Laboratories that inspect 150 mm wafers in a scanning electron microscope must bring any site on a wafer under the beam without breaking the vacuum. They need a motorised rotary wafer stage, built on the microscope's drawer door. The user vents the chamber, draws the door out, lays a wafer in with tweezers, closes the door and pumps down. A controller outside then steps from site to site. The stage must hold each site for hours without drawing power, and lead the beam's charge to earth.

The microscope is fixed. The door hangs on two level shafts, 16 h6, 218 mm apart. Heights count from their axes, depths inward from the chamber's flat sealing face. The opening is 160 x 108 mm with corners of R16, centred at height 48, in a lip 3 mm thick. Its sealing face is 12 mm wide all round. Two M10 door screws sit 192 mm apart at height 49. The beam is on the centre plane at depth 106.

| Need | Target or limit |
|---|---|
| Wafer | 150 x 0.675 mm, flat 57.5 mm |
| Reach | every point 5 mm or more inside the edge |
| Straight travel, across and along | 65 mm each |
| Turning | endless, both ways |
| Wafer's top face | any height from 90 to 92.5 mm |
| Parts above that face | 3.5 mm at most |
| Room swept in the chamber | 260 mm wide, 220 mm deep |
| Door, outward | 60 mm at most |
| Wafer support | flat within 0.02 mm |
| Contacts in the one cable out | 32 |
| Pressure, bake | 1e-6 mbar, 80 °C |
| Mass | 6.5 kg at most |
| Volume | 20 a year |
| Build cost | 15,000 euros |

# The design

**What the beam's place demands**

The beam stands 106 mm inside the sealing face. To show a point 70 mm from the wafer's centre, the turning axis must come back to depth 36. With wafer stops the chuck reaches a radius of 77 mm, so its rear edge then lies 41 mm behind the sealing face, inside the door.

| Way to reach every site | Room at the limits | Result |
|---|---|---|
| Two straight travels of 140 mm | 154 + 140 = 294 mm wide | over 260 |
| Turn, plus 70 mm of travel to one side | 77 + 70 = 147 mm on that side | over 130 |
| Turn, plus travel towards the door | needs a bay in the door | chosen |

X and Y each travel 75 mm. Y takes the axis from depth 33 to 108, which leaves 3 mm and 2 mm beyond the two positions needed. X serves straight scans; its sweep is 154 + 75 = 229 mm.

**Keeping the chuck off the door**

X must not move freely while the chuck is in the bay. A tapered tail on the upper plate runs between two cheeks on the flange. At the rear end of Y it leaves X 1 mm each way, and from 38 mm of Y on it is clear. At that point, with X at its end, the wafer stops still pass the 3 mm lip with 1.7 mm to spare. This guard works without software, but costs X travel near the door and Y travel beside the centre plane. So I must ask the buyer before release: are both full travels needed there, when turning brings every site under the beam anyway?

Drawing the door out is still open. With the lift up, a stop turned to the side has 77.2 - 77 = 0.2 mm in the opening's corner, less than X's 1 mm. The stops must become shorter, or the controller must turn them clear first. In either case it must first bring Y to its rear end, where the gate holds X to that 1 mm; further in, X can stand so far aside that the chuck would strike the lip.

**A door that air can close**

The door is 212 x 139 x 51.5 mm. Its bay is 46.5 mm deep, 2.5 mm more than the stops reach, and leaves a 5 mm floor. Under 1 bar this floor bends 0.0284 x 0.1 x 45⁴ / (69,000 x 5³) = 0.0014 mm. The door weighs about 2.8 kg in aluminium; in steel it would weigh 8 kg and break the mass limit alone.

The seal loop is 166 x 114 mm. Air presses on 18,600 mm² with 1.9 kN. A 5 mm cord in a 3.8 mm groove is squeezed 24%. I estimate 1.4 kN to close a ring of 60 Shore A and 2.7 kN for one of 75, which would hold the faces apart. So the ring is the soft one; the estimate is still to be tested. The groove's inner wall is undercut to keep the ring in place when the door is open.

**Thin drives between the tables**

| Drive | For and against |
|---|---|
| Stepper and screw | a 28 mm motor in each 6.5 mm gap adds 43 mm to the stack; only 20 mm is free below it |
| Stick-slip piezo | 4.5 mm high, holds by friction without power; only 4 N |

The piezo wins. The model allows 3 N for the drag of X and Y, which is yet to be measured. The cost aim settles the rest: X, Y and the turntable share one bought motor type, and the guides are stock crossed-roller rails.

Each axis has two slides side by side, 58 mm apart for X and 33 mm for Y. The rails are 105 mm long with 64 mm cages. A cage moves half the slider's way, 18.75 mm from the middle, and has 20.5 mm. Rails lie against shoulders held to ±0.015 mm, and rollers graded from 1.985 to 2.015 mm take up the scatter and set the preload.

The base is a 100 x 20 mm cantilever, 142 mm long. Even 55 N, the weight of the whole product, on its far end would bend it only 55 x 142³ / (3 x 69,000 x 66,700) = 0.011 mm.

**Three millimetres of focus from a 4 N motor**

Platform, turntable, chuck and wafer weigh about 3.9 N. A motor that lifts them directly has almost nothing in reserve. Two wedges of slope 0.3 need 3.9 x 0.3 = 1.2 N and turn 10 mm of travel into 3 mm of lift. Two constant-force springs of 0.6 N offset that pull. Four rollers ride on the ramps; two pillars in preloaded ball bushes guide the platform.

**Turning without a twisted cable**

A crossed-roller bearing, 20 x 36 x 8 mm, carries the hub. Its motor pushes on a ceramic ring at radius 26 mm: 4 x 26 = 104 N·mm. No wire turns with the chuck. A gilt wiper on a slip ring takes the charge to earth.

Four encoders with six cores and a screen each, four motor pairs and the earth make 37 contacts. Two encoders share each screen and 5 V pair, which brings this down to 31.

**Holding a wafer where suction cannot work**

Two stops hold the wafer's rim and a bronze leaf presses on its flat. The leaf, 4 x 0.4 mm and 26 mm long, has a bending stiffness of 0.4 N/mm; bent 1.5 mm it gives 0.6 N, or about 0.5 N as it also twists. The chuck is lapped and supports the wafer on raised lands.

**Materials and processes for 20 a year**

Moulds and castings do not pay at this volume. Parts are cut from stock with standard tools.

| Pieces | Material | Process and what it asks |
|---|---|---|
| Door, ears, flange, base, plates, yoke, platform, stops | aluminium 6061-T6 | milling; round pocket corners, rail shoulders cut in one set-up, warning engraved in the door |
| Chuck | aluminium 6061-T6 | milling, then lapping of the lands |
| Wedges | 440C | milling, hardening, grinding; relief slots in the vees |
| Sleeves, posts, axles, retainer | stainless 304 | turning |
| Tie | aluminium 6061-T6 | turning |
| Hub | titanium grade 5 | turning; seats in one chucking |
| Clamp ring, cable clips, loop guard | stainless 304 | laser cutting; clips and guard are bent |
| Wafer clip, wiper, slip ring | phosphor bronze | laser cutting; clip and wiper are bent |

Metal in the vacuum is bare, passivated or gilt. Screws in blind holes there are vented.

Bought parts are the rails, sliders, cages, bearings, ball bushes, pillars, motors, encoders, ceramic tracks, scales, springs, seals, connectors, PTFE liners and fasteners.

**Building from the door inward**

1. Fit sleeves and bushes to the ears, the ears to the door, then the socket.
2. Join base and flange, and screw them to the door.
3. Build the X slides on the base plate and the Y slides on the middle plate; stack them.
4. Build the lift on the upper plate, bring its tail into the gate and screw it down.
5. Build the turntable on the platform, lower it over the pillars and draw the leads through the clips.
6. Fit the chuck and level it at the four axles while the bushes' adhesive is wet.
7. Solder the plug on, plug it in and seat the door seal.

**Check against the brief**

| Target | Verdict |
|---|---|
| Wafer | met: 0.2 mm of play at the stops |
| Reach | met: radius 0 to 73 mm |
| Travel along | missed beside the centre plane: 75 mm with X within 1 mm of it, 65 mm within 6 mm, 37 mm beyond 20 mm |
| Travel across | missed near the door: 75 mm only from 38 mm of Y on, 1 mm each way at the rear end |
| Turning | met: endless |
| Holding without power | by friction; the drift over hours is to be measured |
| Wafer's top face | met only at nominal sizes: 89.7 to 92.7 mm; only 0.2 mm at the top is left for the stack's scatter, to be summed before release and measured |
| Parts above it | met: 2.8 mm, at the leaf's tip |
| Room swept | met: 229 mm wide, 196 mm deep |
| Door, outward | met: 51.5 mm, not counting the plug of the cable outside; one like the inner plug would reach 44 + 29 = 73 mm, over 60, so I must ask the buyer whether it counts |
| Support flatness | to be tested; the model must first give the chuck this tolerance |
| Contacts | met: 31 |
| Pressure and bake | to be tested |
| Mass | met: 5.6 kg by estimate |
| Volume | met by the choice of processes: no dedicated moulds |
| Cost | not costed, which must be done from quotes before release; stock guides, one motor type on three axes and one wedge shape serve it |

**Weak spots that remain**

- One short bush on each shaft carries the overhang: 2.6 kg x 9.8 x 0.12 m / 2 = 1.5 N·m. Nobody may lean on the drawn-out stage. Somebody will, so the door's outer face says DO NOT LEAN ON DOOR OR STAGE. The letters are engraved 0.3 mm deep above the bay, where they don't thin its 5 mm floor. Before release, the load that the bushes and the microscope's shafts survive must still be worked out; the model states only the bushes' rating, 890 N each, and not what a lean on the stage may be.
- The Y cable loop bends to about R8, locally R6, near the usual limit for such leads. It needs a yearly look, and its flex life must be tested before release.
- Once the lift bushes have cured, the chuck's tilt is fixed.
- Changing a drive means unsoldering its lead at the plug.

design.py (build123d, millimetres) builds the pieces and their assembly, and ends with product, the parts list, where each made piece names the folder of its shop programs. Its other words: bodies: what moves as one, the first standing still; joins: how the copies of a body hold; joints: a tree, each at 0 in the pose drawn; after: joints that move first; holds_by: the pair that keeps a setting, or hand, or load; flexible: thin and springy; stops: copies that meet at the end of a range; couples: gears, screws, belts and cables; followers: pushed along until they touch; springs: their two ends; order: each copy with the way it comes from, and how far; show: about six seconds of the product at work; stands: false if it is held, hung or bolted down; mounted: what a wall, door or bench holds; part_of: the larger machine; limbs: a latch, tab or flap that bends as part of its piece; carries: the load of its use; yearly: how many are made in a year; spec: the ratings, loads, sizes and flows of such a product; turn: leaves its place by turning; harnesses: wires and cables with their ends, holds and runs, cut to length; tolerances: datums, sizes and fits that matter, by piece. Part 1 of 3:

FILE: design.py
"""Rotary stage for 150 mm wafers on the drawer door of an electron microscope: X and Y slides, wedge lift, turntable."""
from math import atan, cos, degrees, hypot, radians, sin, sqrt, tan

from build123d import *


# Threads: pitch, clearance hole. The screws and dowels that are bought vented are drawn solid
PITCH = {2: 0.4, 3: 0.5, 4: 0.7, 6: 1}
CLEAR = {2: 2.4, 3: 3.4, 4: 4.5, 6: 6.6}
CAP_HEAD = {2: 3.8, 3: 5.5, 4: 7, 6: 10}
HEAD_BORE = {2: 4.2, 3: 6.5, 4: 7.5, 6: 11}
M2_DEEP, M6_DEEP, M3_HEAD, M6_HEAD = 5, 13, 3.2, 6.5  # depths of blind threads and of counterbores
PRESS, SHAFT_PRESS = 0.02, 0.03  # holes are reamed so much under for m6 pins and for h6 shafts
LOW_HEAD, LOW_GRIP = (6, 1.3), 1.1  # ultra low head M3, and the metal that it clamps
BOND = 0.03  # play of the seats that centre a bonded ring
SINK, POINT = 2.24, 0.3  # a countersink's diameter and the height of a drill's point, in diameters
BREAK, CORNER_R = 0.3, 0.4  # milled edges that a hand meets are chamfered and upright corners rounded; they are drawn sharp

# Door. The sealing face is y = 0; heights are from its lower edge
DOOR_W, DOOR_H, DOOR_R, DOOR_FACE, DOOR_BACK = 212, 139, 27, 3.5, 51.5
NOTCH_X, NOTCH_Z = 90, 44
DOOR_OUTLINE = [(NOTCH_X, 0, 0), (NOTCH_X, NOTCH_Z, 0), (DOOR_W / 2, NOTCH_Z, 0), (DOOR_W / 2, DOOR_H, DOOR_R)]
SEAL_W, SEAL_H, SEAL_R, SEAL_Z, CORD = 166, 114, 19, 74, 5
GROOVE_IN, GROOVE_OUT, SEAL_RIM = -2.25, 4, 5.5  # edges of the groove and of the raised face, from the middle of the cord
GROOVE_DEEP, DOVETAIL = 3.8, 76  # 24% squeeze when the door lies on the chamber
LIP_BREAK, SEAL_VENT_D = 0.3, 6  # the notch vents the undercut and lets a pick under the ring
SEAL_VENT = (-62, SEAL_Z - SEAL_H / 2 + CORD / 2)
BAY_W, BAY_H, BAY_R, BAY_Z = 154, 45, 13, 102.5
BAY_DEEP = 46.5
LOCK_X, LOCK_Z, LOCK_D, LOCK_W, LOCK_Y = 96, 75, 10.5, 18, 25  # for the microscope's two M10 door screws
PORT_X, PORT_Z, PORT_D = 65, 61.5, 26
WARNING, WARNING_Z, WARNING_SIZE, WARNING_DEEP = "DO NOT LEAN ON DOOR OR STAGE", 132, 8, 0.3  # above the bay, clear of its thin floor
DOWEL, DOWEL_DEEP = 4, 7
PORT_WALL, SOCKET_D, SOCKET_L, SOCKET_FLATS = (22, 28), 15, 32, 13.5
SOCKET_HOLE, SOCKET_KEY, SOCKET_KEY_R = SOCKET_D + 0.5, SOCKET_FLATS + 0.1, 3.5  # two flats keep the socket from turning
PLUG_L, PLUG_SLEEVE, PLUG_LEG, PLUG_DROP = 29, 24, 20, 28

# Ears; the bushes take the microscope's ground drawer shafts, 16 h6
SHAFT_X, SHAFT_Y, SHAFT_Z, SHAFT_D = 109, 27.5, 26, 16
EAR_T, EAR_OUT, EAR_CHAMFERS, EAR_GAP = 20, 17.5, (13, 8), 0.3
EAR_SCREW_Z, EAR_SCREW_Y, EAR_GRIP, EAR_THREAD, EAR_DOWEL_Z = 6, 5, 18, 9, 38
SLEEVE_D, SLEEVE_NOSE, SLEEVE_TAIL, COLLAR_D, COLLAR_T = 28, 8.5, 4, 31, 3
BUSH_D, BUSH_L, BUSH_OVERSIZE, SLEEVE_PLAY, SLEEVE_CHAMFER = 24, 30, 0.04, 0.02, 0.5
CIRCLIP_D, CIRCLIP_T, CIRCLIP_SLOT = 26.6, 1.5, 1.6  # DIN 471

# Bought crossed-roller guides, 2 mm size: a pair is 12 x 6, with holes at 15. Each rail is screwed against a shoulder, and graded
# rollers set the preload. The rails may creep along their beds in the bake; the shoulders bring them back to line as the plate cools
RAIL_W, RAIL_H, RAIL_L, SHORT_RAIL_L, HOLE_PITCH = 5.5, 6, 105, 60, 15
GAP, ROLLER, RAIL_HOLE, END_HOLE = 1, 2, 3.5, 3  # both holes are measured from the line of the rollers
RAIL_HEAD, END_THREAD = 2, 3.6
VEE, RELIEF_W, RELIEF = round(ROLLER / sqrt(2) - GAP / 2, 3), 0.4, 1.7  # the slot in a vee's root ends so far from that line
SLIDER_W, FLOAT, TRAVEL = 11, 0.5, 75
CAGE_L, SHORT_CAGE_L, CAGE_PITCH, CAGE_T = 64, 48, 4, 0.3
SHOULDER_W, SHOULDER_H, SHOULDER_TOL = 1, 0.8, 0.015  # the rollers' grades take up what the shoulders stray
GUIDE = (SLIDER_W + GAP) / 2
CHANNEL_W, CHANNEL_DEEP = 2 * GUIDE + GAP, 0.5
TROUGH_W = CHANNEL_W + 2 * RAIL_W
BED_W = TROUGH_W + 2 * SHOULDER_W
STOP_PIN, STOP_SLOT = 3, 4

# Piezo drives and encoders: the tip and the window lie either side of one lane
MOTOR_L, ENCODER_L, UNIT_W, UNIT_H, TIP, LANE = 18, 14, 8, 4.5, 0.5, 2
MOTOR_SCREW, ENCODER_SCREW, UNIT_GRIP = 6.5, 4.5, 2.5
STRIP_L, STRIP_W, STRIP_T, GLUE = TRAVEL + 5, 3.5, 1, 0.1  # the elastic adhesive takes up the plates' growth in the bake
DRIVE_H, TIP_Z = FLOAT + RAIL_H, UNIT_H + TIP
RECESS_W, TRACK_DEEP = 4, SHOULDER_H + TIP_Z + STRIP_T + GLUE - DRIVE_H  # each strip lies in a recess, against its outer wall
TRACK_L, TRACK_OFF = STRIP_L + RECESS_W, LANE + (STRIP_W - RECESS_W) / 2
LEAD_OFF, LEAD_Z = 2.75, 1.2  # a unit's lead leaves one end, beside the screw
WIRE_WAY, PAIR_WAY = 2.5, 1.5  # grooves for the leads of a drive, and for a motor's pair alone

# Base and its flange; y of base, base plate and middle plate is counted from STACK_Y, between the X slides
STACK_Y = -93
FLANGE_T, FLANGE_Z, FLANGE_H, FLANGE_R, VENT_D = 12, 21, 59, 5, 2.5
FLANGE_SCREWS = [(x, z) for x in (-40, 40) for z in (27.5, 69)]
FLANGE_DOWELS, VENT_DEEP = [(-25, 27.5), (25, 27.5)], 0.5
DOWEL_SLOT, DOWEL_SLOT_DEEP = 5, 6  # of each pair, the right dowel locates in a hole and the left one stops the turning in a vented slot
BASE_W, BASE_H, BASE_Z, BASE_FRONT, BASE_CHAMFER, RIB_W, RIB_H = 100, 20, 43, -61, 10, 72, 3
# The upper plate's tail runs between two cheeks of the flange, and frees X only as far as the chuck has left the bay
GATE_X, GATE_OUT, GATE_TOP, GATE_T, TAIL_X, TAIL_Y = 23, 42, 91, 8, 3, 63
FLANGE_TOP = FLANGE_Z + FLANGE_H
FLANGE_OUTLINE = [(BASE_W / 2, FLANGE_Z, FLANGE_R), (BASE_W / 2, FLANGE_TOP, 0), (GATE_OUT, FLANGE_TOP, 3), (GATE_OUT, GATE_TOP, 1),
                  (GATE_X, GATE_TOP, 1), (GATE_X, FLANGE_TOP, 3)]
PLATE_THREAD, CLIP_THREAD = 8, 7
BASE_BACK = -STACK_Y - FLANGE_T
BASE_SCREWS, BASE_DOWELS = (-26, 0, 26), (-40, 40)  # base and flange are two pieces, so that a tool reaches the counterbores
TRANSIT, TRANSIT_DEEP = (33.5, -8), 4.5  # for carrying, an M3 x 45 goes up through the base and pins both tables
CLIP_YS, CLIP_Z, CLIP_W, CLIP_T, CLIP_DROP, CLIP_R, CLIP_WRAP = (-42, 3, 48), 56.5, 8, 0.5, 10, 2, 290
WIRE_CLIP_W, WIRE_CLIP_DROP, LOOP_Z = 5, 6.5, CLIP_T + CLIP_R  # the small clips inside the stage
X_LOOP_X = -38  # the X loop rolls behind the base plate, between a clip on the base and one under the middle plate's arm
BASE_CLIP, RIB_CLIPS = (X_LOOP_X, 51.5), [(x, 32) for x in (-28, 28)]  # the trunk crosses under the rib
LINER_L, LINER_BORES = 8, {"Narrow liner": 2, "Clip liner": 3.2, "Wide liner": 3.6, "Trunk liner": 3.8}  # for the leads of one to four drives

# Base plate with the beds of the X slides
PLATE_T, PLATE_W, X_SLIDE, X_BED_T = 5, 106, 29, 3.5
PLATE_BACK, PLATE_TOP = X_SLIDE + BED_W / 2, PLATE_T + X_BED_T + SHOULDER_H
PLATE_SCREWS = [(s * x, y) for s in (-1, 1) for x, y in ((30, -49), (45, 9.5))]
PAD_X, X_MOTOR, X_ENCODER, X_STOP, X_STOP_DEEP = 41, -1.5, 9.5, -14, 3.5  # strip and scale lie between the Y rails' screws
PAD_CLIP = (-36, -2.5)  # holds the X drive's leads between the lanes of strip and scale
PLATE_OUTLINE = [(BASE_W / 2 - BASE_CHAMFER, BASE_FRONT, 0), (BASE_W / 2, BASE_FRONT + BASE_CHAMFER, 0),
                 (BASE_W / 2, -PLATE_BACK, 2.5), (PLATE_W / 2, -PLATE_BACK, 0), (PLATE_W / 2, PLATE_BACK, 0)]
BASE_OUTLINE = PLATE_OUTLINE[:2] + [(BASE_W / 2, BASE_BACK, 0)]
BEDS_OUTLINE = [(RAIL_L / 2, -PLATE_BACK, 0), (RAIL_L / 2, BED_W - PLATE_BACK, 0), (PAD_X, BED_W - PLATE_BACK, 3.5),
                (PAD_X, PLATE_BACK - BED_W, 3.5), (RAIL_L / 2, PLATE_BACK - BED_W, 0), (RAIL_L / 2, PLATE_BACK, 0)]

# Middle plate with the beds of the Y slides
Y_SLIDE, Y_BED, BED_T, WING_T, WING_X, WING_W, WAIST = 16.5, -11, 4.5, 3, 52, 14, 43.5
MIDDLE_SCREW, SPARE_X = 45, 22  # a spare thread in the end of one bed
Y_MOTOR, Y_ENCODER, Y_STOPS = -13.5, 8.5, [(-40, 1), (40, 1)]
Y_WIRES = [(LEAD_OFF, Y_MOTOR + MOTOR_L / 2), (LEAD_OFF, 22)]  # the Y motor's pair passes under the encoder
SHELF_X, SHELF_Y, Y_LOOP_X, LOOP_WAY, LOOP_FLOOR = 59, 6, -55.5, 4, 1  # the Y loop rolls in a trough on the left wing
LOOP_TROUGH = [(Y_LOOP_X, SHELF_Y - LOOP_WAY), (Y_LOOP_X, Y_BED + RAIL_L / 2 + LOOP_WAY)]
# Under an arm behind that wing, three clips hold the Y loop, the X loop and the Y drive's leads
ARM_CLIPS = [(Y_LOOP_X + WIRE_CLIP_DROP, 46), (X_LOOP_X, 63), (X_LOOP_X, 57)]
ARM_OUT, ARM_IN, ARM_Y = 52, 33, 68
MIDDLE_ARM = [(ARM_OUT, Y_BED + RAIL_L / 2, 1.75), (ARM_OUT, 49, 3), (42, ARM_Y, 3), (ARM_IN, ARM_Y, 3), (ARM_IN, Y_BED + RAIL_L / 2, 3)]
BED_X, WING_IN, WING_OUT, MIDDLE_TOP = Y_SLIDE + BED_W / 2, X_SLIDE - WING_W / 2, X_SLIDE + WING_W / 2, BED_T + SHOULDER_H
MIDDLE_FRONT = [(BED_X - BED_W, -WING_OUT, 3), (BED_X - BED_W, Y_BED - RAIL_L / 2, 0), (BED_X, Y_BED - RAIL_L / 2, 0),
                (BED_X, -WING_OUT, 3), (WING_X, -WING_OUT, 6), (WING_X, -WING_IN, 5), (WAIST, -WING_IN, 3)]
MIDDLE_RIGHT = MIDDLE_FRONT + [(WAIST, WING_IN, 3), (WING_X, WING_IN, 5), (WING_X, WING_OUT, 6), (BED_X, WING_OUT, 3), (BED_X, Y_BED + RAIL_L / 2, 0)]
MIDDLE_LEFT = MIDDLE_FRONT + [(WAIST, SHELF_Y, 3), (SHELF_X, SHELF_Y, 0), (SHELF_X, Y_BED + RAIL_L / 2, 0)] + MIDDLE_ARM

# Upper plate; from here on y is counted from the chuck's axis, and z from the upper plate's top
AXIS_Y = -33
Y_SHIFT = STACK_Y + TRAVEL / 2 - AXIS_Y  # the stage stands at the rear end of its Y travel
Y_SLIDER = Y_BED + Y_SHIFT
UPPER_W, UPPER_T, UPPER_R, UPPER_BACK, WEB_T = 100, 9.5, 18, 23, 2.5
UPPER_FRONT, TUNNEL_X, LIP_W, LIP_L, LIP_H = Y_SLIDER - RAIL_L / 2, BED_X + FLOAT, 8, 3, 6
UPPER_SCREWS = [(x, Y_SLIDER + k * HOLE_PITCH) for x in (-Y_SLIDE, Y_SLIDE) for k in (-3, -2, -1, 1, 2, 3)]
LEDGE_T, LIFT_GUIDE, LIFT_RAIL_Y = 4.5, 46, -7
UNDERCUT_X = 46  # the left ledge passes over the Y loop's lower leg and its clip
LEDGE_X, LEDGE_Y = LIFT_GUIDE + GAP / 2 + RAIL_W + SHOULDER_W, LIFT_RAIL_Y - SHORT_RAIL_L / 2
UPPER_OUTLINE = [(UPPER_W / 2, UPPER_FRONT, UPPER_R), (UPPER_W / 2, LEDGE_Y, 2.25), (LEDGE_X, LEDGE_Y, 0), (LEDGE_X, UPPER_BACK, 0),
                 (GATE_X, UPPER_BACK, 2.5), (TAIL_X, TAIL_Y, 2)]
TRAY_X, TRAY_Y, TRAY_DEEP, TRAY_R = 31, -58, 1, 3  # the wedges run in two shallow trays, beside the ledges of their rails
TRAY_OUTLINE = [(TRAY_X, TRAY_Y, TRAY_R), (LEDGE_X + 8, TRAY_Y, 0), (LEDGE_X + 8, LEDGE_Y, 0), (LIFT_GUIDE + GAP / 2, LEDGE_Y, 0),
                (LIFT_GUIDE + GAP / 2, UPPER_BACK + 8, 0), (TRAY_X, UPPER_BACK + 8, 0)]
UNDERCUT_OUTLINE = [(UNDERCUT_X, LEDGE_Y - TRAY_R, TRAY_R), (LEDGE_X + 8, LEDGE_Y - TRAY_R, 0), (LEDGE_X + 8, UPPER_BACK + 8, 0), (UNDERCUT_X, UPPER_BACK + 8, 0)]
Y_STOP_SLOTS, Y_STOP_DEEP = [(x, y + Y_SHIFT) for x, y in Y_STOPS], 3
# The lift's leads lie in a groove under platform and wedge, shallow over the web and deeper in the tray
LIFT_WIRES, WEB_WAY, TRAY_WAY = [(-19, -29), (-33, -1), (-46, 25)], 1.2, 3
# A guard on the left ledge holds the Y loop's upper end, and its gutter keeps the loop from the chuck
GUARD_H, GUARD_L, GUARD_W, GUARD_SCREWS, GUARD_SLIT, GUTTER_WALL, GUTTER_WRAP = 13.5, 48, 17, (-3, -12), 1, 4, 180
GUARD_HEEL, GUARD_LIP = LEDGE_T / 2 - CLIP_T, 3  # a lip under the ledge sets the gutter level
GUARD_HOLES = [(-LEDGE_X, UPPER_BACK + y, -LEDGE_T / 2) for y in GUARD_SCREWS]
POST_X, POST_Y, POST_D, POST_H, DRUM_D, POST_LID = 40, -67.5, 12.5, 8.5, 11, 1
COIL_D, BAND_T, BAND_W, BAND_SCREW = 11.9, 0.2, 7, (-52, 4)  # the springs' strip is 0.07 thick

# Wedge lift: two wedges run along y under four rollers; constant-force springs on the posts offset the weight
WEDGE_TRAVEL, SLOPE = 10, 0.3
LIFT, RAMP = WEDGE_TRAVEL * SLOPE, atan(SLOPE)
WEDGE_X, WEDGE_FRONT, WEDGE_BACK, WEDGE_SEAT, WEDGE_LOW = LIFT_GUIDE - (GAP + RAIL_W) / 2, -44, 31, DRIVE_H, 4.6
WEDGE_IN = WEDGE_X - RAIL_W / 2
WHEEL_D, WHEEL_BORE, WHEEL_W, WHEEL_Y, WHEEL_Z = 8, 4, 3, 20, 12
RAMP_TOP = WHEEL_Z + 3 * SLOPE - WHEEL_D / 2 / cos(RAMP)  # 3 past the roller's axis
RAMP_L = (RAMP_TOP - WEDGE_LOW) / SLOPE
YOKE_W, YOKE_T, YOKE_SCREWS, TONGUE_W, TONGUE_Y = 9, 2.5, (-41.8, -37.2), 10, -51
NOSE_X, NOSE_Y, LEG_X, YOKE_X, WEDGE_STOP, WEDGE_STOP_DEEP = 38.5, -56, 27, POST_X + COIL_D / 2 - BAND_T, (34, -39.5), 4
YOKE_BACK, WEDGE_STOP_SLOT = WEDGE_FRONT + YOKE_W, (WEDGE_STOP[0], WEDGE_STOP[1] + WEDGE_TRAVEL / 2)
WEDGE_PROFILE = [(WEDGE_FRONT, FLOAT, 0), (WEDGE_BACK, FLOAT, 0), (WEDGE_BACK, RAMP_TOP, 0), (WHEEL_Y + 3, RAMP_TOP, 0),
                 (WHEEL_Y + 3 - RAMP_L, WEDGE_LOW, 2), (4 - WHEEL_Y, WEDGE_LOW, 2), (4 - WHEEL_Y, RAMP_TOP, 0), (3 - WHEEL_Y, RAMP_TOP, 0),
                 (3 - WHEEL_Y - RAMP_L, WEDGE_LOW, 2), (YOKE_BACK + 1.5, WEDGE_LOW, 2), (YOKE_BACK, WEDGE_SEAT, 0), (WEDGE_FRONT, WEDGE_SEAT, 0)]
YOKE_OUTLINE = [(TONGUE_W / 2, TONGUE_Y, 2), (TONGUE_W / 2, WEDGE_FRONT, 3), (NOSE_X, WEDGE_FRONT, 3), (NOSE_X, NOSE_Y, 1),
                (YOKE_X, NOSE_Y, 1), (YOKE_X, YOKE_BACK, 1)]
YOKE_RIB_L, YOKE_RIB_H = 60, 3  # against the push of the motor's tip
# The yoke's legs in front and the tie behind, both of one length and of the plate's metal, hold the wedges out against their rails
WEDGE_POCKET = [(WEDGE_IN, WEDGE_FRONT - 2, 1.75), (YOKE_X + 8, WEDGE_FRONT - 2, 0), (YOKE_X + 8, YOKE_BACK + 8, 0), (WEDGE_IN, YOKE_BACK + 8, 0)]
TIE_D, TIE_Y, TIE_THREAD = 5, 28, 6
LIFT_MOTOR_W, LIFT_MOTOR_L, LIFT_MOTOR_Y, LIFT_MOTOR_SCREW, RUNNER_L = 24, 16, -39, 8.5, WEDGE_TRAVEL + 4

# Platform and turntable
PLATFORM_W, PLATFORM_FRONT, PLATFORM_BACK, PLATFORM_T, PLATFORM_R, DECK = 79, -24, 32, 9.5, 1.5, 15
TIE_ROOM_Y, TIE_ROOM = TIE_Y - TIE_D / 2 - 1, LIFT + FLOAT
PILLARS, PILLAR_D, PILLAR_L, PILLAR_THREAD, WASHER_T = [(-34, 12), (34, 12)], 4, 25, 5, 0.3
PILLAR_TOP = PILLAR_L - UPPER_T  # pressed in flush with the underside
LIFT_BUSH_D, LIFT_BUSH_L, LIFT_BUSH_SEAT = 8, 12, 8.1  # preloaded ball bushes, bonded flush with the deck; they cure on their pillars with the chuck level
BUSH_ROOM = LIFT_BUSH_D + 1  # the trays widen round the pillars, for the bushes at the foot of the lift
DECK_CLIP, STEP_X, STEP_DEEP = (-30, 28.5), -9, 3  # the turntable's leads gather in a clip on a step, below the deck and away from the chuck
STEP_T = PLATFORM_T - STEP_DEEP - TIE_ROOM
DECK_STEP = [(STEP_X, TIE_ROOM_Y, 3.5), (STEP_X, PLATFORM_BACK + 8, 0), (-PLATFORM_W / 2 - 8, PLATFORM_BACK + 8, 0), (-PLATFORM_W / 2 - 8, TIE_ROOM_Y, 0)]
BEARING_D, BEARING_OD, BEARING_B, BEARING_PITCH, PINCH = 20, 36, 8, 27.7, 0.1
SEAT_D, CLAMP_D, CLAMP_T, CLAMP_R, CLAMP_SCREWS = 30, 47, 2, 20.75, 8
HUB_D, HUB_T, NECK_D, SPIGOT_D, SPIGOT_H, RETAINER_T = 64, 2, 26, 10, 1, 3
CHUCK_THREAD, RETAINER_THREAD, SPIGOT_PLAY, SPIGOT_ROOM = 4, 9, 0.04, 0.2
HUB_CHAMFER, JOURNAL_D = 0.5, BEARING_D - 0.01
AXLE_D, AXLE_L, COLLAR_OD, AXLE_THREAD = WHEEL_BORE - 0.01, WHEEL_W - PINCH, 5, 6
AXLE_COLLAR = WEDGE_X - WHEEL_W / 2 - PLATFORM_W / 2
HUB_H, JOURNAL_L = DRIVE_H + HUB_T - PINCH, BEARING_B - PINCH
TRACK_R, TURN_MOTOR, TURN_ENCODER, HUB_STEP = 28, 45, 90, 0.5
SCALE_BORE, FRICTION_BORE = 2 * (TRACK_R + LANE) - STRIP_W, 2 * (TRACK_R - LANE) - STRIP_W  # each is centred by a step of the hub
SLIP_D, SLIP_BORE, SLIP_T = 46, NECK_D + 1, 0.5
WIPER_X, WIPER_W, WIPER_ARM_W, WIPER_T, WIPER_R, WIPER_FOOT, WIPER_ANGLE, WIPER_TIP = -33, 5, 1.5, 0.3, 1, 4, 35, 2
WIPER_LUG, WIPER_LUG_W = 6, 2  # the earth wire is soldered under it on the bench, with tin-silver, and the flux is washed off
EARTH_WAY = [*[(x, WIPER_LUG - WIPER_LUG_W / 2) for x in (WIPER_X - WIPER_LUG_W, -27)], (-18, TIE_ROOM_Y + PAIR_WAY)]  # that wire's groove
WIPER_BEND, WIPER_FREE = radians(WIPER_ANGLE), 3  # formed so many degrees further than it sits
WIPER_ARM = (DRIVE_H - 2 * HUB_STEP - SLIP_T - WIPER_T - (2 * WIPER_R + WIPER_T) * (1 - cos(WIPER_BEND))) / sin(WIPER_BEND)

# Chuck: takes a SEMI 150 mm wafer, which lies on the rim, three arcs and the centre
CHUCK_D, CHUCK_T, RECESS_DEEP, RECESS_R, ARC_GAP = 150, 3, 0.5, (22, 60), 8
ARC_R, ACCESS_D, ACCESS_R, CHUCK_SCREW_R = (35.5, 46), 12, 53, 10
HEAD_SUNK = 0.3  # keeps the screws' heads off the wafer
RIM_R, RIM_TAPPED, RIM_PLAIN, RIM_HOLE = 67, (195, 270, 345), (0, 180), 2
STOP_R, STOP_W, STOP_NOTCH, STOP_OUT, STOP_FOOT, STOP_LIP, WAFER_PLAY = 68, 5, 71.5, 77, 1.5, 3, 0.2
NOTCH_W, NOTCH_R, RISER_R = STOP_W + 0.1, 1.25, 1.5  # a stop butts on the floor of its notch
LEAD_IN, STOP_LAND = 30, 0.5
TWEEZER_ANGLE, TWEEZER_R, TWEEZER_W, TWEEZER_DEEP = 120, 57, 15, 1
# A leaf under the chuck presses the wafer's flat, and the wafer against both stops, with about 0.5 N
WAFER_FLAT, LEAF_BEND = 57.5, 1.5
LEAF_T, LEAF_H, LEAF_L, LEAF_R, LEAF_ROOT, LEAF_FOOT, LEAF_SCREWS = 0.4, 4, 26, 1, 9, 6, (28, 33)
FINGER_W, FINGER_Z, FINGER_TIP, FINGER_ROOM = 8, CHUCK_T + 1, 2, 4.5
FINGER_Y = round(sqrt(CHUCK_D ** 2 - WAFER_FLAT ** 2) / 2 - 2 * WAFER_PLAY - LEAF_BEND, 1)
WINDOW_W, WINDOW_Y = FINGER_W + 4, FINGER_Y - LEAF_R + FINGER_ROOM / 2 + LEAF_T  # its far side keeps the leaf from being overbent
LEAF_HOLES = [(x, FINGER_Y - LEAF_R - LEAF_FOOT / 2) for x in LEAF_SCREWS]

# Heights of the stack
PLATE_Z = BASE_Z + BASE_H
X_BED_Z = PLATE_Z + PLATE_T + X_BED_T
MIDDLE_Z = X_BED_Z + FLOAT + RAIL_H
Y_BED_Z = MIDDLE_Z + BED_T
UPPER_Z = Y_BED_Z + FLOAT + RAIL_H + WEB_T
CHUCK_Z = DECK + DRIVE_H + HUB_T

AL, HARD, STAINLESS, TITANIUM, BRONZE = "aluminium 6061-T6", "stainless steel 440C", "stainless steel 304", "titanium grade 5", "phosphor bronze"
UP, DOWN = (Align.CENTER, Align.CENTER, Align.MIN), (Align.CENTER, Align.CENTER, Align.MAX)


def row(length):
    """Places of the holes along a rail."""
    return [HOLE_PITCH * (k + 0.5) - length / 2 for k in range(length // HOLE_PITCH)]


def polar(r, angles):
    return [(r * cos(radians(a)), r * sin(radians(a))) for a in angles]


def both_halves(right, left=None):
    return right + [(-x, y, r) for x, y, r in reversed(left or right)]


RAIL_LINES, SLIDER_ENDS = (-GUIDE - RAIL_HOLE, GUIDE + RAIL_HOLE), (END_HOLE - GUIDE, GUIDE - END_HOLE)
X_RAIL_HOLES = [(x, y + d) for y in (-X_SLIDE, X_SLIDE) for d in RAIL_LINES for x in row(RAIL_L)]
Y_RAIL_HOLES = [(x + d, Y_BED + y) for x in (-Y_SLIDE, Y_SLIDE) for d in RAIL_LINES for y in row(RAIL_L)]
LIFT_RAIL_HOLES = [(s * (LIFT_GUIDE + RAIL_HOLE), LIFT_RAIL_Y + y) for s in (-1, 1) for y in row(SHORT_RAIL_L)]
X_UNIT_HOLES = [(s * d, y) for d, y in ((MOTOR_SCREW, X_MOTOR), (ENCODER_SCREW, X_ENCODER)) for s in (-1, 1)]
Y_UNIT_HOLES = [(0, y + s * d) for d, y in ((MOTOR_SCREW, Y_MOTOR), (ENCODER_SCREW, Y_ENCODER)) for s in (-1, 1)]
LIFT_UNIT_HOLES = [(s * LIFT_MOTOR_SCREW, LIFT_MOTOR_Y) for s in (-1, 1)]
TURN_UNIT_HOLES = [polar(hypot(TRACK_R, d), [a + s * degrees(atan(d / TRACK_R))])[0]
                   for d, a in ((MOTOR_SCREW, TURN_MOTOR), (ENCODER_SCREW, TURN_ENCODER)) for s in (-1, 1)]
# The front X slider is the datum, on countersunk screws; the other sliders float under flat heads until the table has been run in
FRONT_HOLES, REAR_HOLES = ([(x, y) for x in (-MIDDLE_SCREW, 0, MIDDLE_SCREW)] for y in (-X_SLIDE, X_SLIDE))
X_TRACKS = [(0, X_MOTOR - TRACK_OFF), (0, X_ENCODER + TRACK_OFF)]
Y_TRACKS = [(-TRACK_OFF, Y_MOTOR + Y_SHIFT), (TRACK_OFF, Y_ENCODER + Y_SHIFT)]
UPPER_TRANSIT = (TRANSIT[0], TRANSIT[1] + STACK_Y - AXIS_Y)
YOKE_HOLES = [(s * WEDGE_X, y) for s in (-1, 1) for y in YOKE_SCREWS]
POSTS = [(-POST_X, POST_Y), (POST_X, POST_Y)]
CLAMP_HOLES = polar(CLAMP_R, [360 * (k + 0.5) / CLAMP_SCREWS for k in range(CLAMP_SCREWS)])
CHUCK_HOLES = polar(CHUCK_SCREW_R, range(45, 360, 90))
ACCESS_ANGLES, STOP_ANGLES = (30, 150, 270), (210, 330)

# Places of the drives of X, Y and the turntable, and of what holds their leads
ON_BASE, ON_PLATE, ON_MIDDLE = (Pos(0, STACK_Y, z) for z in (BASE_Z, PLATE_Z, MIDDLE_Z))
ON_UPPER, ON_DECK = Pos(0, AXIS_Y, UPPER_Z), Pos(0, AXIS_Y, UPPER_Z + DECK)
MOTORS, ENCODERS = ([ON_PLATE * Pos(0, x, PLATE_TOP), ON_MIDDLE * Pos(0, y, MIDDLE_TOP) * Rot(Z=-90), ON_DECK * Rot(Z=turn - 90) * Pos(Y=TRACK_R)]
                    for x, y, turn in ((X_MOTOR, Y_MOTOR, TURN_MOTOR), (X_ENCODER, Y_ENCODER, TURN_ENCODER)))
CABLE_CLIPS = [Pos(0, STACK_Y + y, CLIP_Z) * Rot(Z=side) * Rot(Y=90) * Pos(Z=BASE_W / 2) for side in (0, 180) for y in CLIP_YS]
WIRE_CLIPS = [ON_BASE * Pos(*BASE_CLIP, BASE_H) * Rot(Z=-90), ON_MIDDLE * Pos(*ARM_CLIPS[0], -CLIP_T) * Rot(Z=180),
              *[ON_MIDDLE * Pos(p) * Rot(180, 0, a) for p, a in zip(ARM_CLIPS[1:], (-90, 90))], ON_DECK * Pos(*DECK_CLIP, -STEP_DEEP) * Rot(Z=90),
              ON_PLATE * Pos(*PAD_CLIP, PLATE_TOP) * Rot(Z=90), *[ON_BASE * Pos(*p, -RIB_H) * Rot(180, 0, 90) for p in RIB_CLIPS]]
GUARD = ON_UPPER * Pos(-LEDGE_X, UPPER_BACK, -LEDGE_T / 2) * Rot(Y=-90)
EYES = {f"{name}-{k}": p * Pos(drop, 0, LOOP_Z) * Rot(X=90) for name, places, drop in
        (("Cable clip", CABLE_CLIPS, CLIP_DROP), ("Wire clip", WIRE_CLIPS, WIRE_CLIP_DROP), ("Loop guard", [GUARD], GUARD_H)) for k, p in enumerate(places, 1)}
LINED = {"Narrow liner": ["Cable clip-5", "Wire clip-4", "Wire clip-5", "Wire clip-6"], "Clip liner": ["Wire clip-2", "Loop guard-1"],
         "Wide liner": ["Cable clip-6", "Wire clip-1", "Wire clip-3"], "Trunk liner": ["Cable clip-3", "Wire clip-7", "Wire clip-8"]}
LINERS = {clip: f"{name}-{k}" for name, clips in LINED.items() for k, clip in enumerate(clips, 1)}


def rounded(corners):
    """Sketches a polygon from corners (x, y, radius)."""
    Polygon(*[c[:2] for c in corners], align=None)
    for x, y, r in corners:
        if r:
            fillet(vertices().sort_by_distance((x, y, 0))[0], r)


def level(z, points):
    return Locations(*[(x, y, z) for x, y in points])


def facing(way, points):
    """Places on a face that looks that way."""
    return Locations(*[Plane(p, z_dir=way) for p in points])


def bore(d, depth):
    Cylinder(d / 2, depth, align=DOWN, mode=Mode.SUBTRACT)


def tapped(m, depth):
    """A blind thread, drilled three pitches deeper."""
    bore(m, depth)
    bore(m - PITCH[m], depth + 3 * PITCH[m])


def pin_hole(d, depth):
    """A blind reamed hole that ends in the drill's point."""
    bore(d, depth)
    with Locations((0, 0, -depth)):
        Cone(0, d / 2, POINT * d, align=DOWN, mode=Mode.SUBTRACT)


def counterbored(m, head, depth):
    bore(HEAD_BORE[m], head)
    bore(CLEAR[m], depth)


def countersunk(m, depth, sunk=0):
    Cone(0, SINK * m / 2 + sunk, SINK * m / 2 + sunk, align=DOWN, mode=Mode.SUBTRACT)
    bore(CLEAR[m], depth)


def low_counterbored(depth):
    counterbored(3, depth - LOW_GRIP, depth)


def long_holes(z, depth, centres, length, width, angle=0):
    """Sinks them from z, downward; a negative depth goes up."""
    with BuildSketch(Plane.XY.offset(z)) as holes, Locations(*centres):
        SlotOverall(length, width, rotation=angle)
    extrude(holes.sketch, -depth, mode=Mode.SUBTRACT)


def wire_way(z, points, width=WIRE_WAY):
    """A groove with its floor at z."""
    with BuildSketch(Plane.XY.offset(z)) as way:
        for a, b in zip(points, points[1:]):
            SlotCenterPoint((Vector(a) + b) / 2, b, width)
    extrude(way.sketch, UPPER_T, mode=Mode.SUBTRACT)


def vees(plane, centres, length):
    """90 degree raceways round the lines of the rollers, relieved at the root for the grinding wheel."""
    with BuildSketch(plane) as section, Locations(*centres):
        Rectangle(ROLLER, ROLLER, rotation=45)
        Rectangle(2 * RELIEF, RELIEF_W)
    extrude(section.sketch, length, both=True, mode=Mode.SUBTRACT)


def seal_loop(out):
    return SEAL_W + 2 * out, SEAL_H + 2 * out, SEAL_R + out


def make_door():
    with BuildPart() as door:
        with BuildSketch(Plane.XZ.offset(-DOOR_BACK)):
            rounded(both_halves(DOOR_OUTLINE))
        extrude(amount=DOOR_BACK - DOOR_FACE)
        with BuildSketch(Plane.XZ), Locations((0, SEAL_Z)):  # raised sealing face
            RectangleRounded(*seal_loop(SEAL_RIM))
        extrude(amount=-DOOR_FACE)
        with BuildSketch(Plane.XZ), Locations((0, SEAL_Z)):  # seal groove
            RectangleRounded(*seal_loop(GROOVE_OUT))
        extrude(amount=-GROOVE_DEEP, mode=Mode.SUBTRACT)
        with BuildSketch(Plane.XZ), Locations((0, SEAL_Z)):  # its inner wall is undercut
            RectangleRounded(*seal_loop(GROOVE_IN))
        extrude(amount=-GROOVE_DEEP, taper=90 - DOVETAIL)
        chamfer(door.faces().group_by(Axis.Y)[0].sort_by(SortBy.AREA)[-1].edges(), LIP_BREAK)
        with facing((0, -1, 0), [(SEAL_VENT[0], 0, SEAL_VENT[1])]):
            bore(SEAL_VENT_D, GROOVE_DEEP)
        with BuildSketch(Plane.XZ), Locations((0, BAY_Z)):  # bay for the chuck
            RectangleRounded(BAY_W, BAY_H, BAY_R)
        extrude(amount=-BAY_DEEP, mode=Mode.SUBTRACT)
        with BuildSketch(Plane.XZ.offset(-DOOR_BACK)):  # recesses for the heads of the door screws
            for s in (-1, 1):
                SlotCenterPoint((s * DOOR_W / 2, LOCK_Z), (s * LOCK_X, LOCK_Z), LOCK_W)
        extrude(amount=DOOR_BACK - LOCK_Y, mode=Mode.SUBTRACT)
        with facing((0, -1, 0), [(s * LOCK_X, 0, LOCK_Z) for s in (-1, 1)]):
            bore(LOCK_D, DOOR_BACK)
        with facing((0, -1, 0), [(PORT_X, 0, PORT_Z)]):
            bore(PORT_D, PORT_WALL[0])
        with BuildSketch(Plane.XZ) as keyed, Locations((PORT_X, PORT_Z)):
            Circle(SOCKET_HOLE / 2)
            Rectangle(PORT_D, SOCKET_KEY, mode=Mode.INTERSECT)
            fillet([v for v in keyed.vertices() if abs(v.Y - PORT_Z) > 1], SOCKET_KEY_R)
        extrude(amount=-DOOR_BACK, mode=Mode.SUBTRACT)
        with facing((0, 1, 0), [(PORT_X, DOOR_BACK, PORT_Z)]):
            bore(PORT_D, DOOR_BACK - PORT_WALL[1])
        with BuildSketch(Plane((0, DOOR_BACK, WARNING_Z), (-1, 0, 0), (0, 1, 0))):  # engraved warning, read from outside
            Text(WARNING, WARNING_SIZE)
        extrude(amount=-WARNING_DEEP, mode=Mode.SUBTRACT)
        with facing((0, -1, 0), [(x, 0, z) for x, z in FLANGE_SCREWS]):
            tapped(6, M6_DEEP)
        with facing((0, -1, 0), [(x, 0, z) for x, z in FLANGE_DOWELS]):
            bore(DOWEL - PRESS, DOWEL_DEEP)
        for s in (-1, 1):
            with facing((s, 0, 0), [(s * NOTCH_X, SHAFT_Y + y, EAR_SCREW_Z) for y in (-EAR_SCREW_Y, EAR_SCREW_Y)]):
                tapped(4, EAR_THREAD)
            with facing((s, 0, 0), [(s * NOTCH_X, SHAFT_Y, EAR_DOWEL_Z)]):
                pin_hole(DOWEL - PRESS, DOWEL_DEEP)
    return door.part


def ear_profile():
    inner, top, (low, high) = NOTCH_X - SHAFT_X, NOTCH_Z - SHAFT_Z - EAR_GAP, EAR_CHAMFERS
    return [(inner, -SHAFT_Z, 0), (EAR_OUT - low, -SHAFT_Z, 0), (EAR_OUT, low - SHAFT_Z, 0), (EAR_OUT, top - high, 0), (EAR_OUT - high, top, 0), (inner, top, 0)]


def make_ear():
    with BuildPart() as ear:
        with BuildSketch(Plane.XZ):
            rounded(ear_profile())
            Circle(SLEEVE_D / 2, mode=Mode.SUBTRACT)
        extrude(amount=EAR_T / 2, both=True)
        width = SHAFT_X + EAR_OUT - NOTCH_X
        with facing((1, 0, 0), [(EAR_OUT, y, EAR_SCREW_Z - SHAFT_Z) for y in (-EAR_SCREW_Y, EAR_SCREW_Y)]):
            counterbored(4, width - EAR_GRIP, width)
        with facing((-1, 0, 0), [(NOTCH_X - SHAFT_X, 0, EAR_DOWEL_Z - SHAFT_Z)]):
            pin_hole(DOWEL, DOWEL_DEEP - 1)
    return ear.part


def make_sleeve():
    """The collar's seat is z = 0."""
    with BuildPart() as sleeve:
        with Locations((0, 0, SLEEVE_NOSE)):
            Cylinder((SLEEVE_D - SLEEVE_PLAY) / 2, SLEEVE_NOSE + EAR_T + SLEEVE_TAIL, align=DOWN)
        chamfer(sleeve.edges().filter_by(GeomType.CIRCLE), SLEEVE_CHAMFER)
        Cylinder(COLLAR_D / 2, COLLAR_T, align=UP)
        with Locations((0, 0, -EAR_T)):
            bore(COLLAR_D, CIRCLIP_SLOT)
            Cylinder(CIRCLIP_D / 2, CIRCLIP_SLOT, align=DOWN)
        Hole(BUSH_D / 2)
        by_radius = sleeve.edges().filter_by(GeomType.CIRCLE).group_by(SortBy.RADIUS)
        chamfer(by_radius[0] + by_radius[-1], BREAK)  # mouths of the bore, and the collar
    return sleeve.part


def make_flange():
    with BuildPart() as flange:
        with BuildSketch(Plane.XZ):
            rounded(both_halves(FLANGE_OUTLINE))
        extrude(amount=FLANGE_T)
        with Locations((0, -GATE_T, FLANGE_TOP)):  # the cheeks stand back from the upper plate
            Box(BASE_W, FLANGE_T, FLANGE_H, align=(Align.CENTER, Align.MAX, Align.MIN), mode=Mode.SUBTRACT)
        with facing((0, -1, 0), [(x, -FLANGE_T, z) for x, z in FLANGE_SCREWS]):
            counterbored(6, M6_HEAD, FLANGE_T)
        with facing((0, 1, 0), [(x, 0, BASE_Z + BASE_H / 2) for x in BASE_SCREWS]):
            counterbored(6, M6_HEAD, FLANGE_T)
        for way, (left, right) in ((1, [(x, 0, z) for x, z in FLANGE_DOWELS]), (-1, [(x, -FLANGE_T, BASE_Z + BASE_H / 2) for x in BASE_DOWELS])):
            with facing((0, way, 0), [right]):
                bore(DOWEL, FLANGE_T)
            with BuildSketch(Plane(left, (1, 0, 0), (0, way, 0))):
                SlotOverall(DOWEL_SLOT, DOWEL)
            extrude(amount=-DOWEL_SLOT_DEEP, mode=Mode.SUBTRACT)
            with facing((0, way, 0), [left]):
                bore(VENT_D, FLANGE_T)
        for x, z in FLANGE_SCREWS:  # vents of the screw holes
            with facing((x, 0, 0), [(BASE_W / 2 * x / abs(x), -FLANGE_T / 2, z)]):
                bore(VENT_D, BASE_W / 2 - abs(x))
        with BuildSketch(Plane.XZ), Locations((0, BASE_Z + BASE_H / 2)):  # vent of the holes that the door covers
            Rectangle(2 * BASE_DOWELS[-1], VENT_D)
            Rectangle(VENT_D, BASE_Z, align=(Align.CENTER, Align.MAX))
        extrude(amount=VENT_DEEP, mode=Mode.SUBTRACT)
    return flange.part


def make_base():
    with BuildPart() as base:
        with BuildSketch():
            rounded(both_halves(BASE_OUTLINE))
        extrude(amount=BASE_H)
        with Locations((0, (BASE_FRONT + BASE_BACK) / 2)):
            Box(RIB_W, BASE_BACK - BASE_FRONT, RIB_H, align=DOWN)
        with level(BASE_H, PLATE_SCREWS):
            tapped(3, PLATE_THREAD)
        with level(BASE_H, [BASE_CLIP]):
            tapped(2, M2_DEEP)
        with facing((0, 0, -1), [(*p, -RIB_H) for p in RIB_CLIPS]):
            tapped(2, M2_DEEP)
        with level(BASE_H, [TRANSIT]):
            bore(CLEAR[3], BASE_H + RIB_H)
        with facing((0, 1, 0), [(x, BASE_BACK, BASE_H / 2) for x in BASE_DOWELS]):
            bore(DOWEL - PRESS, DOWEL_DEEP)
        with facing((0, 1, 0), [(x, BASE_BACK, BASE_H / 2) for x in BASE_SCREWS]):
            tapped(6, M6_DEEP)
        for s in (-1, 1):
            with facing((s, 0, 0), [(s * BASE_W / 2, y, CLIP_Z - BASE_Z) for y in CLIP_YS]):
                tapped(4, CLIP_THREAD)
    return base.part


def make_clip(width=CLIP_W, drop=CLIP_DROP, screw=4):
    """The tab lies on z = 0 round its screw hole; the loop is toward +x."""
    with BuildPart() as clip:
        with BuildSketch():
            Circle(width / 2)
            Rectangle(drop, width, align=(Align.MIN, Align.CENTER))
            Circle(CLEAR[screw] / 2, mode=Mode.SUBTRACT)
        extrude(amount=CLIP_T)
        revolve(clip.faces().sort_by(Axis.X)[-1], Axis((drop, 0, LOOP_Z), (0, -1, 0)), CLIP_WRAP)
    return clip.part


def make_wire_clip():
    return make_clip(WIRE_CLIP_W, WIRE_CLIP_DROP, 2)


def make_loop_guard():
    """Lies flat like the clips: its eye is at y = 0, and the gutter runs from there toward -y."""
    with BuildPart() as guard:
        with BuildSketch():
            with Locations((-GUARD_HEEL, WIRE_CLIP_W / 2)):
                Rectangle(GUARD_HEEL + GUARD_H - GUARD_SLIT, GUARD_W, align=(Align.MIN, Align.MAX))
            Rectangle(GUARD_H, WIRE_CLIP_W, align=(Align.MIN, Align.CENTER))
            with Locations((GUARD_H, -GUARD_L)):
                Rectangle(GUTTER_WALL, GUARD_L - WIRE_CLIP_W / 2 - GUARD_SLIT, align=(Align.MAX, Align.MIN))
            with Locations(*[(0, y) for y in GUARD_SCREWS]):
                Circle(CLEAR[2] / 2, mode=Mode.SUBTRACT)
        extrude(amount=CLIP_T)
        for edge, wrap in zip(guard.faces().group_by(Axis.X)[-1].sort_by(Axis.Y), (GUTTER_WRAP, CLIP_WRAP)):
            revolve(edge, Axis((GUARD_H, 0, LOOP_Z), (0, -1, 0)), wrap)
        revolve(guard.faces().sort_by(Axis.X)[0], Axis((-GUARD_HEEL, 0, -CLIP_T), (0, -1, 0)), 90)
        extrude(guard.faces().sort_by(Axis.Z)[0], GUARD_LIP)
    return guard.part


def make_base_plate():
    with BuildPart() as plate:
        with BuildSketch():
            rounded(both_halves(PLATE_OUTLINE))
        extrude(amount=PLATE_T)
        with BuildSketch(Plane.XY.offset(PLATE_T)):
            rounded(both_halves(BEDS_OUTLINE))
        extrude(amount=PLATE_TOP - PLATE_T)
        with level(PLATE_TOP, [(0, -X_SLIDE), (0, X_SLIDE)]):
            Box(PLATE_W, TROUGH_W, SHOULDER_H, align=DOWN, mode=Mode.SUBTRACT)
            Box(PLATE_W, CHANNEL_W, SHOULDER_H + CHANNEL_DEEP, align=DOWN, mode=Mode.SUBTRACT)
        long_holes(PLATE_TOP, X_STOP_DEEP, [(0, X_STOP)], TRAVEL + STOP_PIN, STOP_SLOT)
        with level(PLATE_T + X_BED_T, X_RAIL_HOLES):
            tapped(2, M2_DEEP)
        with level(PLATE_TOP, [*X_UNIT_HOLES, PAD_CLIP]):
            tapped(2, M2_DEEP)
        with level(PLATE_TOP, [TRANSIT]):
            bore(3, PLATE_TOP)
        with level(PLATE_T, PLATE_SCREWS):
            counterbored(3, M3_HEAD, PLATE_T)
    return plate.part


def make_middle_plate():
    with BuildPart() as plate:
        with BuildSketch():
            rounded(both_halves(MIDDLE_RIGHT, MIDDLE_LEFT))
        extrude(amount=MIDDLE_TOP)
        with level(WING_T, [(s * (BED_X + WING_X / 2), 0) for s in (-1, 1)]):
            Box(WING_X, 2 * RAIL_L, MIDDLE_TOP, align=UP, mode=Mode.SUBTRACT)
        with level(MIDDLE_TOP, [(-Y_SLIDE, Y_BED), (Y_SLIDE, Y_BED)]):
            Box(TROUGH_W, RAIL_L, SHOULDER_H, align=DOWN, mode=Mode.SUBTRACT)
            Box(CHANNEL_W, RAIL_L, SHOULDER_H + CHANNEL_DEEP, align=DOWN, mode=Mode.SUBTRACT)
        long_holes(0, -TRACK_DEEP, X_TRACKS, TRACK_L, RECESS_W)
        wire_way(MIDDLE_TOP - PAIR_WAY, Y_WIRES, PAIR_WAY)
        wire_way(LOOP_FLOOR, LOOP_TROUGH, LOOP_WAY)
        with level(MIDDLE_TOP, [*Y_RAIL_HOLES, *Y_UNIT_HOLES, *ARM_CLIPS]):
            bore(2, MIDDLE_TOP)
        with level(MIDDLE_TOP, [(0, X_STOP), *Y_STOPS]):
            bore(STOP_PIN - PRESS, MIDDLE_TOP)
        with level(WING_T, [TRANSIT]):
            bore(CLEAR[3], WING_T)
        with level(WING_T, FRONT_HOLES[::2]):
            countersunk(3, WING_T)
        with level(MIDDLE_TOP, FRONT_HOLES[1:2]):
            countersunk(3, MIDDLE_TOP, SHOULDER_H)
        with level(MIDDLE_TOP, REAR_HOLES):
            low_counterbored(MIDDLE_TOP)
        with facing((0, -1, 0), [(SPARE_X, Y_BED - RAIL_L / 2, BED_T / 2)]):
            tapped(2, M2_DEEP)
    return plate.part

def make_upper_plate():
    with BuildPart() as plate:
        with BuildSketch():
            rounded(both_halves(UPPER_OUTLINE))
        extrude(amount=UPPER_T, dir=(0, 0, -1))
        with Locations((0, Y_SLIDER, -WEB_T)):  # tunnel over the Y slides, with a lip between them
            Box(2 * TUNNEL_X, 2 * RAIL_L, UPPER_T, align=DOWN, mode=Mode.SUBTRACT)
        with Locations((0, UPPER_FRONT + LIP_L / 2)):
            Box(LIP_W, LIP_L, LIP_H, align=DOWN)
        with BuildSketch(Plane.XY.offset(-LEDGE_T)):
            rounded(UNDERCUT_OUTLINE)
            mirror(about=Plane.YZ)
        extrude(amount=UPPER_T, dir=(0, 0, -1), mode=Mode.SUBTRACT)
        with BuildSketch():
            rounded(TRAY_OUTLINE)
            mirror(about=Plane.YZ)
            with Locations(*PILLARS):
                Circle(BUSH_ROOM / 2)
        extrude(amount=TRAY_DEEP, dir=(0, 0, -1), mode=Mode.SUBTRACT)
        with Locations(*[(s * (LEDGE_X - SHOULDER_W / 2), LIFT_RAIL_Y) for s in (-1, 1)]):  # shoulders of the short rails
            Box(SHOULDER_W, SHORT_RAIL_L, SHOULDER_H, align=UP)
        long_holes(-UPPER_T, -Y_STOP_DEEP, Y_STOP_SLOTS, TRAVEL + STOP_PIN, STOP_SLOT, 90)
        long_holes(-WEB_T, -TRACK_DEEP, Y_TRACKS, TRACK_L, RECESS_W, 90)
        long_holes(0, WEDGE_STOP_DEEP, [WEDGE_STOP_SLOT], WEDGE_TRAVEL + STOP_PIN, STOP_SLOT, 90)
        wire_way(-WEB_WAY, LIFT_WIRES[:2])
        wire_way(-TRAY_WAY, LIFT_WIRES[1:])
        with Locations(*UPPER_SCREWS):
            low_counterbored(WEB_T)
        with Locations(*LIFT_RAIL_HOLES, *LIFT_UNIT_HOLES):
            bore(2, UPPER_T)
        with Locations(*POSTS):
            bore(3, UPPER_T)
        with Locations(*PILLARS):
            bore(PILLAR_D - SHAFT_PRESS, UPPER_T)
        with facing((0, 0, -1), [(*UPPER_TRANSIT, -UPPER_T)]):
            pin_hole(CLEAR[3], TRANSIT_DEEP)
        with facing((-1, 0, 0), GUARD_HOLES):
            tapped(2, END_THREAD)
        chamfer(plate.edges().sort_by_distance((-LEDGE_X, 0, -LEDGE_T))[0], BREAK)  # clears the bend of the guard's lip
    return plate.part


def make_post():
    with BuildPart() as post:
        Cylinder(DRUM_D / 2, POST_H, align=UP)
        with Locations((0, 0, POST_H)):
            Cylinder(POST_D / 2, POST_LID, align=DOWN)
            countersunk(3, POST_H)
    return post.part


def make_wedge():
    """Grooved on both sides, so that one piece serves left and right."""
    with BuildPart() as wedge:
        with BuildSketch(Plane.YZ):
            rounded(WEDGE_PROFILE)
        extrude(amount=RAIL_W / 2, both=True)
        vees(Plane.XZ, [(s * (RAIL_W + GAP) / 2, RAIL_H / 2) for s in (-1, 1)], RAIL_L)
        with level(WEDGE_SEAT, [(0, y) for y in YOKE_SCREWS]):
            bore(2, WEDGE_SEAT)
        with facing((1, 0, 0), [(RAIL_W / 2, TIE_Y, RAIL_H / 2)]):
            bore(CLEAR[2], RAIL_W)
    return wedge.part


def make_tie():
    with BuildPart() as tie:
        Cylinder(TIE_D / 2, 2 * WEDGE_IN)
        for s in (-1, 1):
            with facing((0, 0, s), [(0, 0, s * WEDGE_IN)]):
                tapped(2, TIE_THREAD)
    return tie.part


def make_yoke():
    top = WEDGE_SEAT + YOKE_T
    with BuildPart() as yoke:
        with BuildSketch(Plane.XY.offset(FLOAT)):
            rounded(both_halves(YOKE_OUTLINE))
        extrude(amount=top - FLOAT)
        Box(2 * LEG_X, -4 * NOSE_Y, WEDGE_SEAT, align=UP, mode=Mode.SUBTRACT)  # room for the motor between the legs
        with BuildSketch():
            rounded(WEDGE_POCKET)
            mirror(about=Plane.YZ)
        extrude(amount=WEDGE_SEAT, mode=Mode.SUBTRACT)
        with level(top, [(0, YOKE_BACK - YOKE_W / 2)]):
            Box(YOKE_RIB_L, YOKE_W, YOKE_RIB_H, align=UP)
        with level(top, YOKE_HOLES):
            bore(CLEAR[2], YOKE_T)
        with level(top, [WEDGE_STOP]):
            bore(STOP_PIN - PRESS, top)
        for s in (-1, 1):
            with facing((s, 0, 0), [(s * YOKE_X, *BAND_SCREW)]):
                bore(2, YOKE_X - NOSE_X)
    return yoke.part


def make_platform():
    """The deck is z = 0."""
    with BuildPart() as platform:
        with BuildSketch(), Locations((0, (PLATFORM_FRONT + PLATFORM_BACK) / 2)):
            RectangleRounded(PLATFORM_W, PLATFORM_BACK - PLATFORM_FRONT, PLATFORM_R)
        extrude(amount=-PLATFORM_T)
        with Locations((0, TIE_ROOM_Y, -PLATFORM_T)):
            Box(PLATFORM_W, PLATFORM_BACK, TIE_ROOM, align=(Align.CENTER, Align.MIN, Align.MIN), mode=Mode.SUBTRACT)
        bore(BEARING_OD, BEARING_B - PINCH)
        bore(SEAT_D, PLATFORM_T)
        with Locations(*PILLARS):
            bore(LIFT_BUSH_SEAT, PLATFORM_T)
        with Locations(*CLAMP_HOLES, *TURN_UNIT_HOLES, (WIPER_X, 0)):
            tapped(2, M2_DEEP)
        with BuildSketch():
            rounded(DECK_STEP)
        extrude(amount=-STEP_DEEP, mode=Mode.SUBTRACT)
        wire_way(-PAIR_WAY, EARTH_WAY, PAIR_WAY)
        with level(-STEP_DEEP, [DECK_CLIP]):
            tapped(2, STEP_T)
        for s in (-1, 1):
            with facing((s, 0, 0), [(s * PLATFORM_W / 2, y, WHEEL_Z - DECK) for y in (-WHEEL_Y, WHEEL_Y)]):
                tapped(2, AXLE_THREAD)
    return platform.part


def make_axle():
    """The roller's shoulder is z = 0. It has 0.2 of float on its screw, which is tightened with the chuck level and the roller on its ramp."""
    with BuildPart() as axle:
        Cylinder(COLLAR_OD / 2, AXLE_COLLAR, align=DOWN)
        Cylinder(AXLE_D / 2, AXLE_L, align=UP)
        Hole(CLEAR[2] / 2)
    return axle.part


def make_clamp_ring():
    with BuildPart() as ring:
        Cylinder(CLAMP_D / 2, CLAMP_T, align=UP)
        Hole(SEAT_D / 2)
        with level(CLAMP_T, CLAMP_HOLES):
            countersunk(2, CLAMP_T)
    return ring.part


def make_hub():
    """The shoulder on the bearing is z = 0."""
    with BuildPart() as hub:
        Cylinder(JOURNAL_D / 2, JOURNAL_L, align=DOWN)
        chamfer(hub.edges().group_by(Axis.Z)[0], HUB_CHAMFER)
        Cylinder(NECK_D / 2, HUB_H, align=UP)
        with Locations((0, 0, HUB_H)):
            Cylinder(HUB_D / 2, HUB_T, align=DOWN)
            Cylinder((SPIGOT_D - SPIGOT_PLAY) / 2, SPIGOT_H, align=UP)
        with Locations((0, 0, HUB_H - HUB_T)):  # two steps centre the scale ring and the friction ring
            Cylinder((SCALE_BORE - BOND) / 2, HUB_STEP, align=DOWN)
            Cylinder((FRICTION_BORE - BOND) / 2, 2 * HUB_STEP, align=DOWN)
        with level(HUB_H, CHUCK_HOLES):
            tapped(3, CHUCK_THREAD)
        Hole((4 - PITCH[4]) / 2)
        with facing((0, 0, -1), [(0, 0, -JOURNAL_L)]):
            bore(4, RETAINER_THREAD)
    return hub.part


def make_retainer():
    with BuildPart() as retainer:
        Cylinder(NECK_D / 2, RETAINER_T, align=DOWN)
        countersunk(4, RETAINER_T)
    return retainer.part


def make_slip_ring():
    """The wiper's gilt track, bonded under the hub with silver epoxy."""
    return make_ring(SLIP_D, SLIP_BORE, SLIP_T)
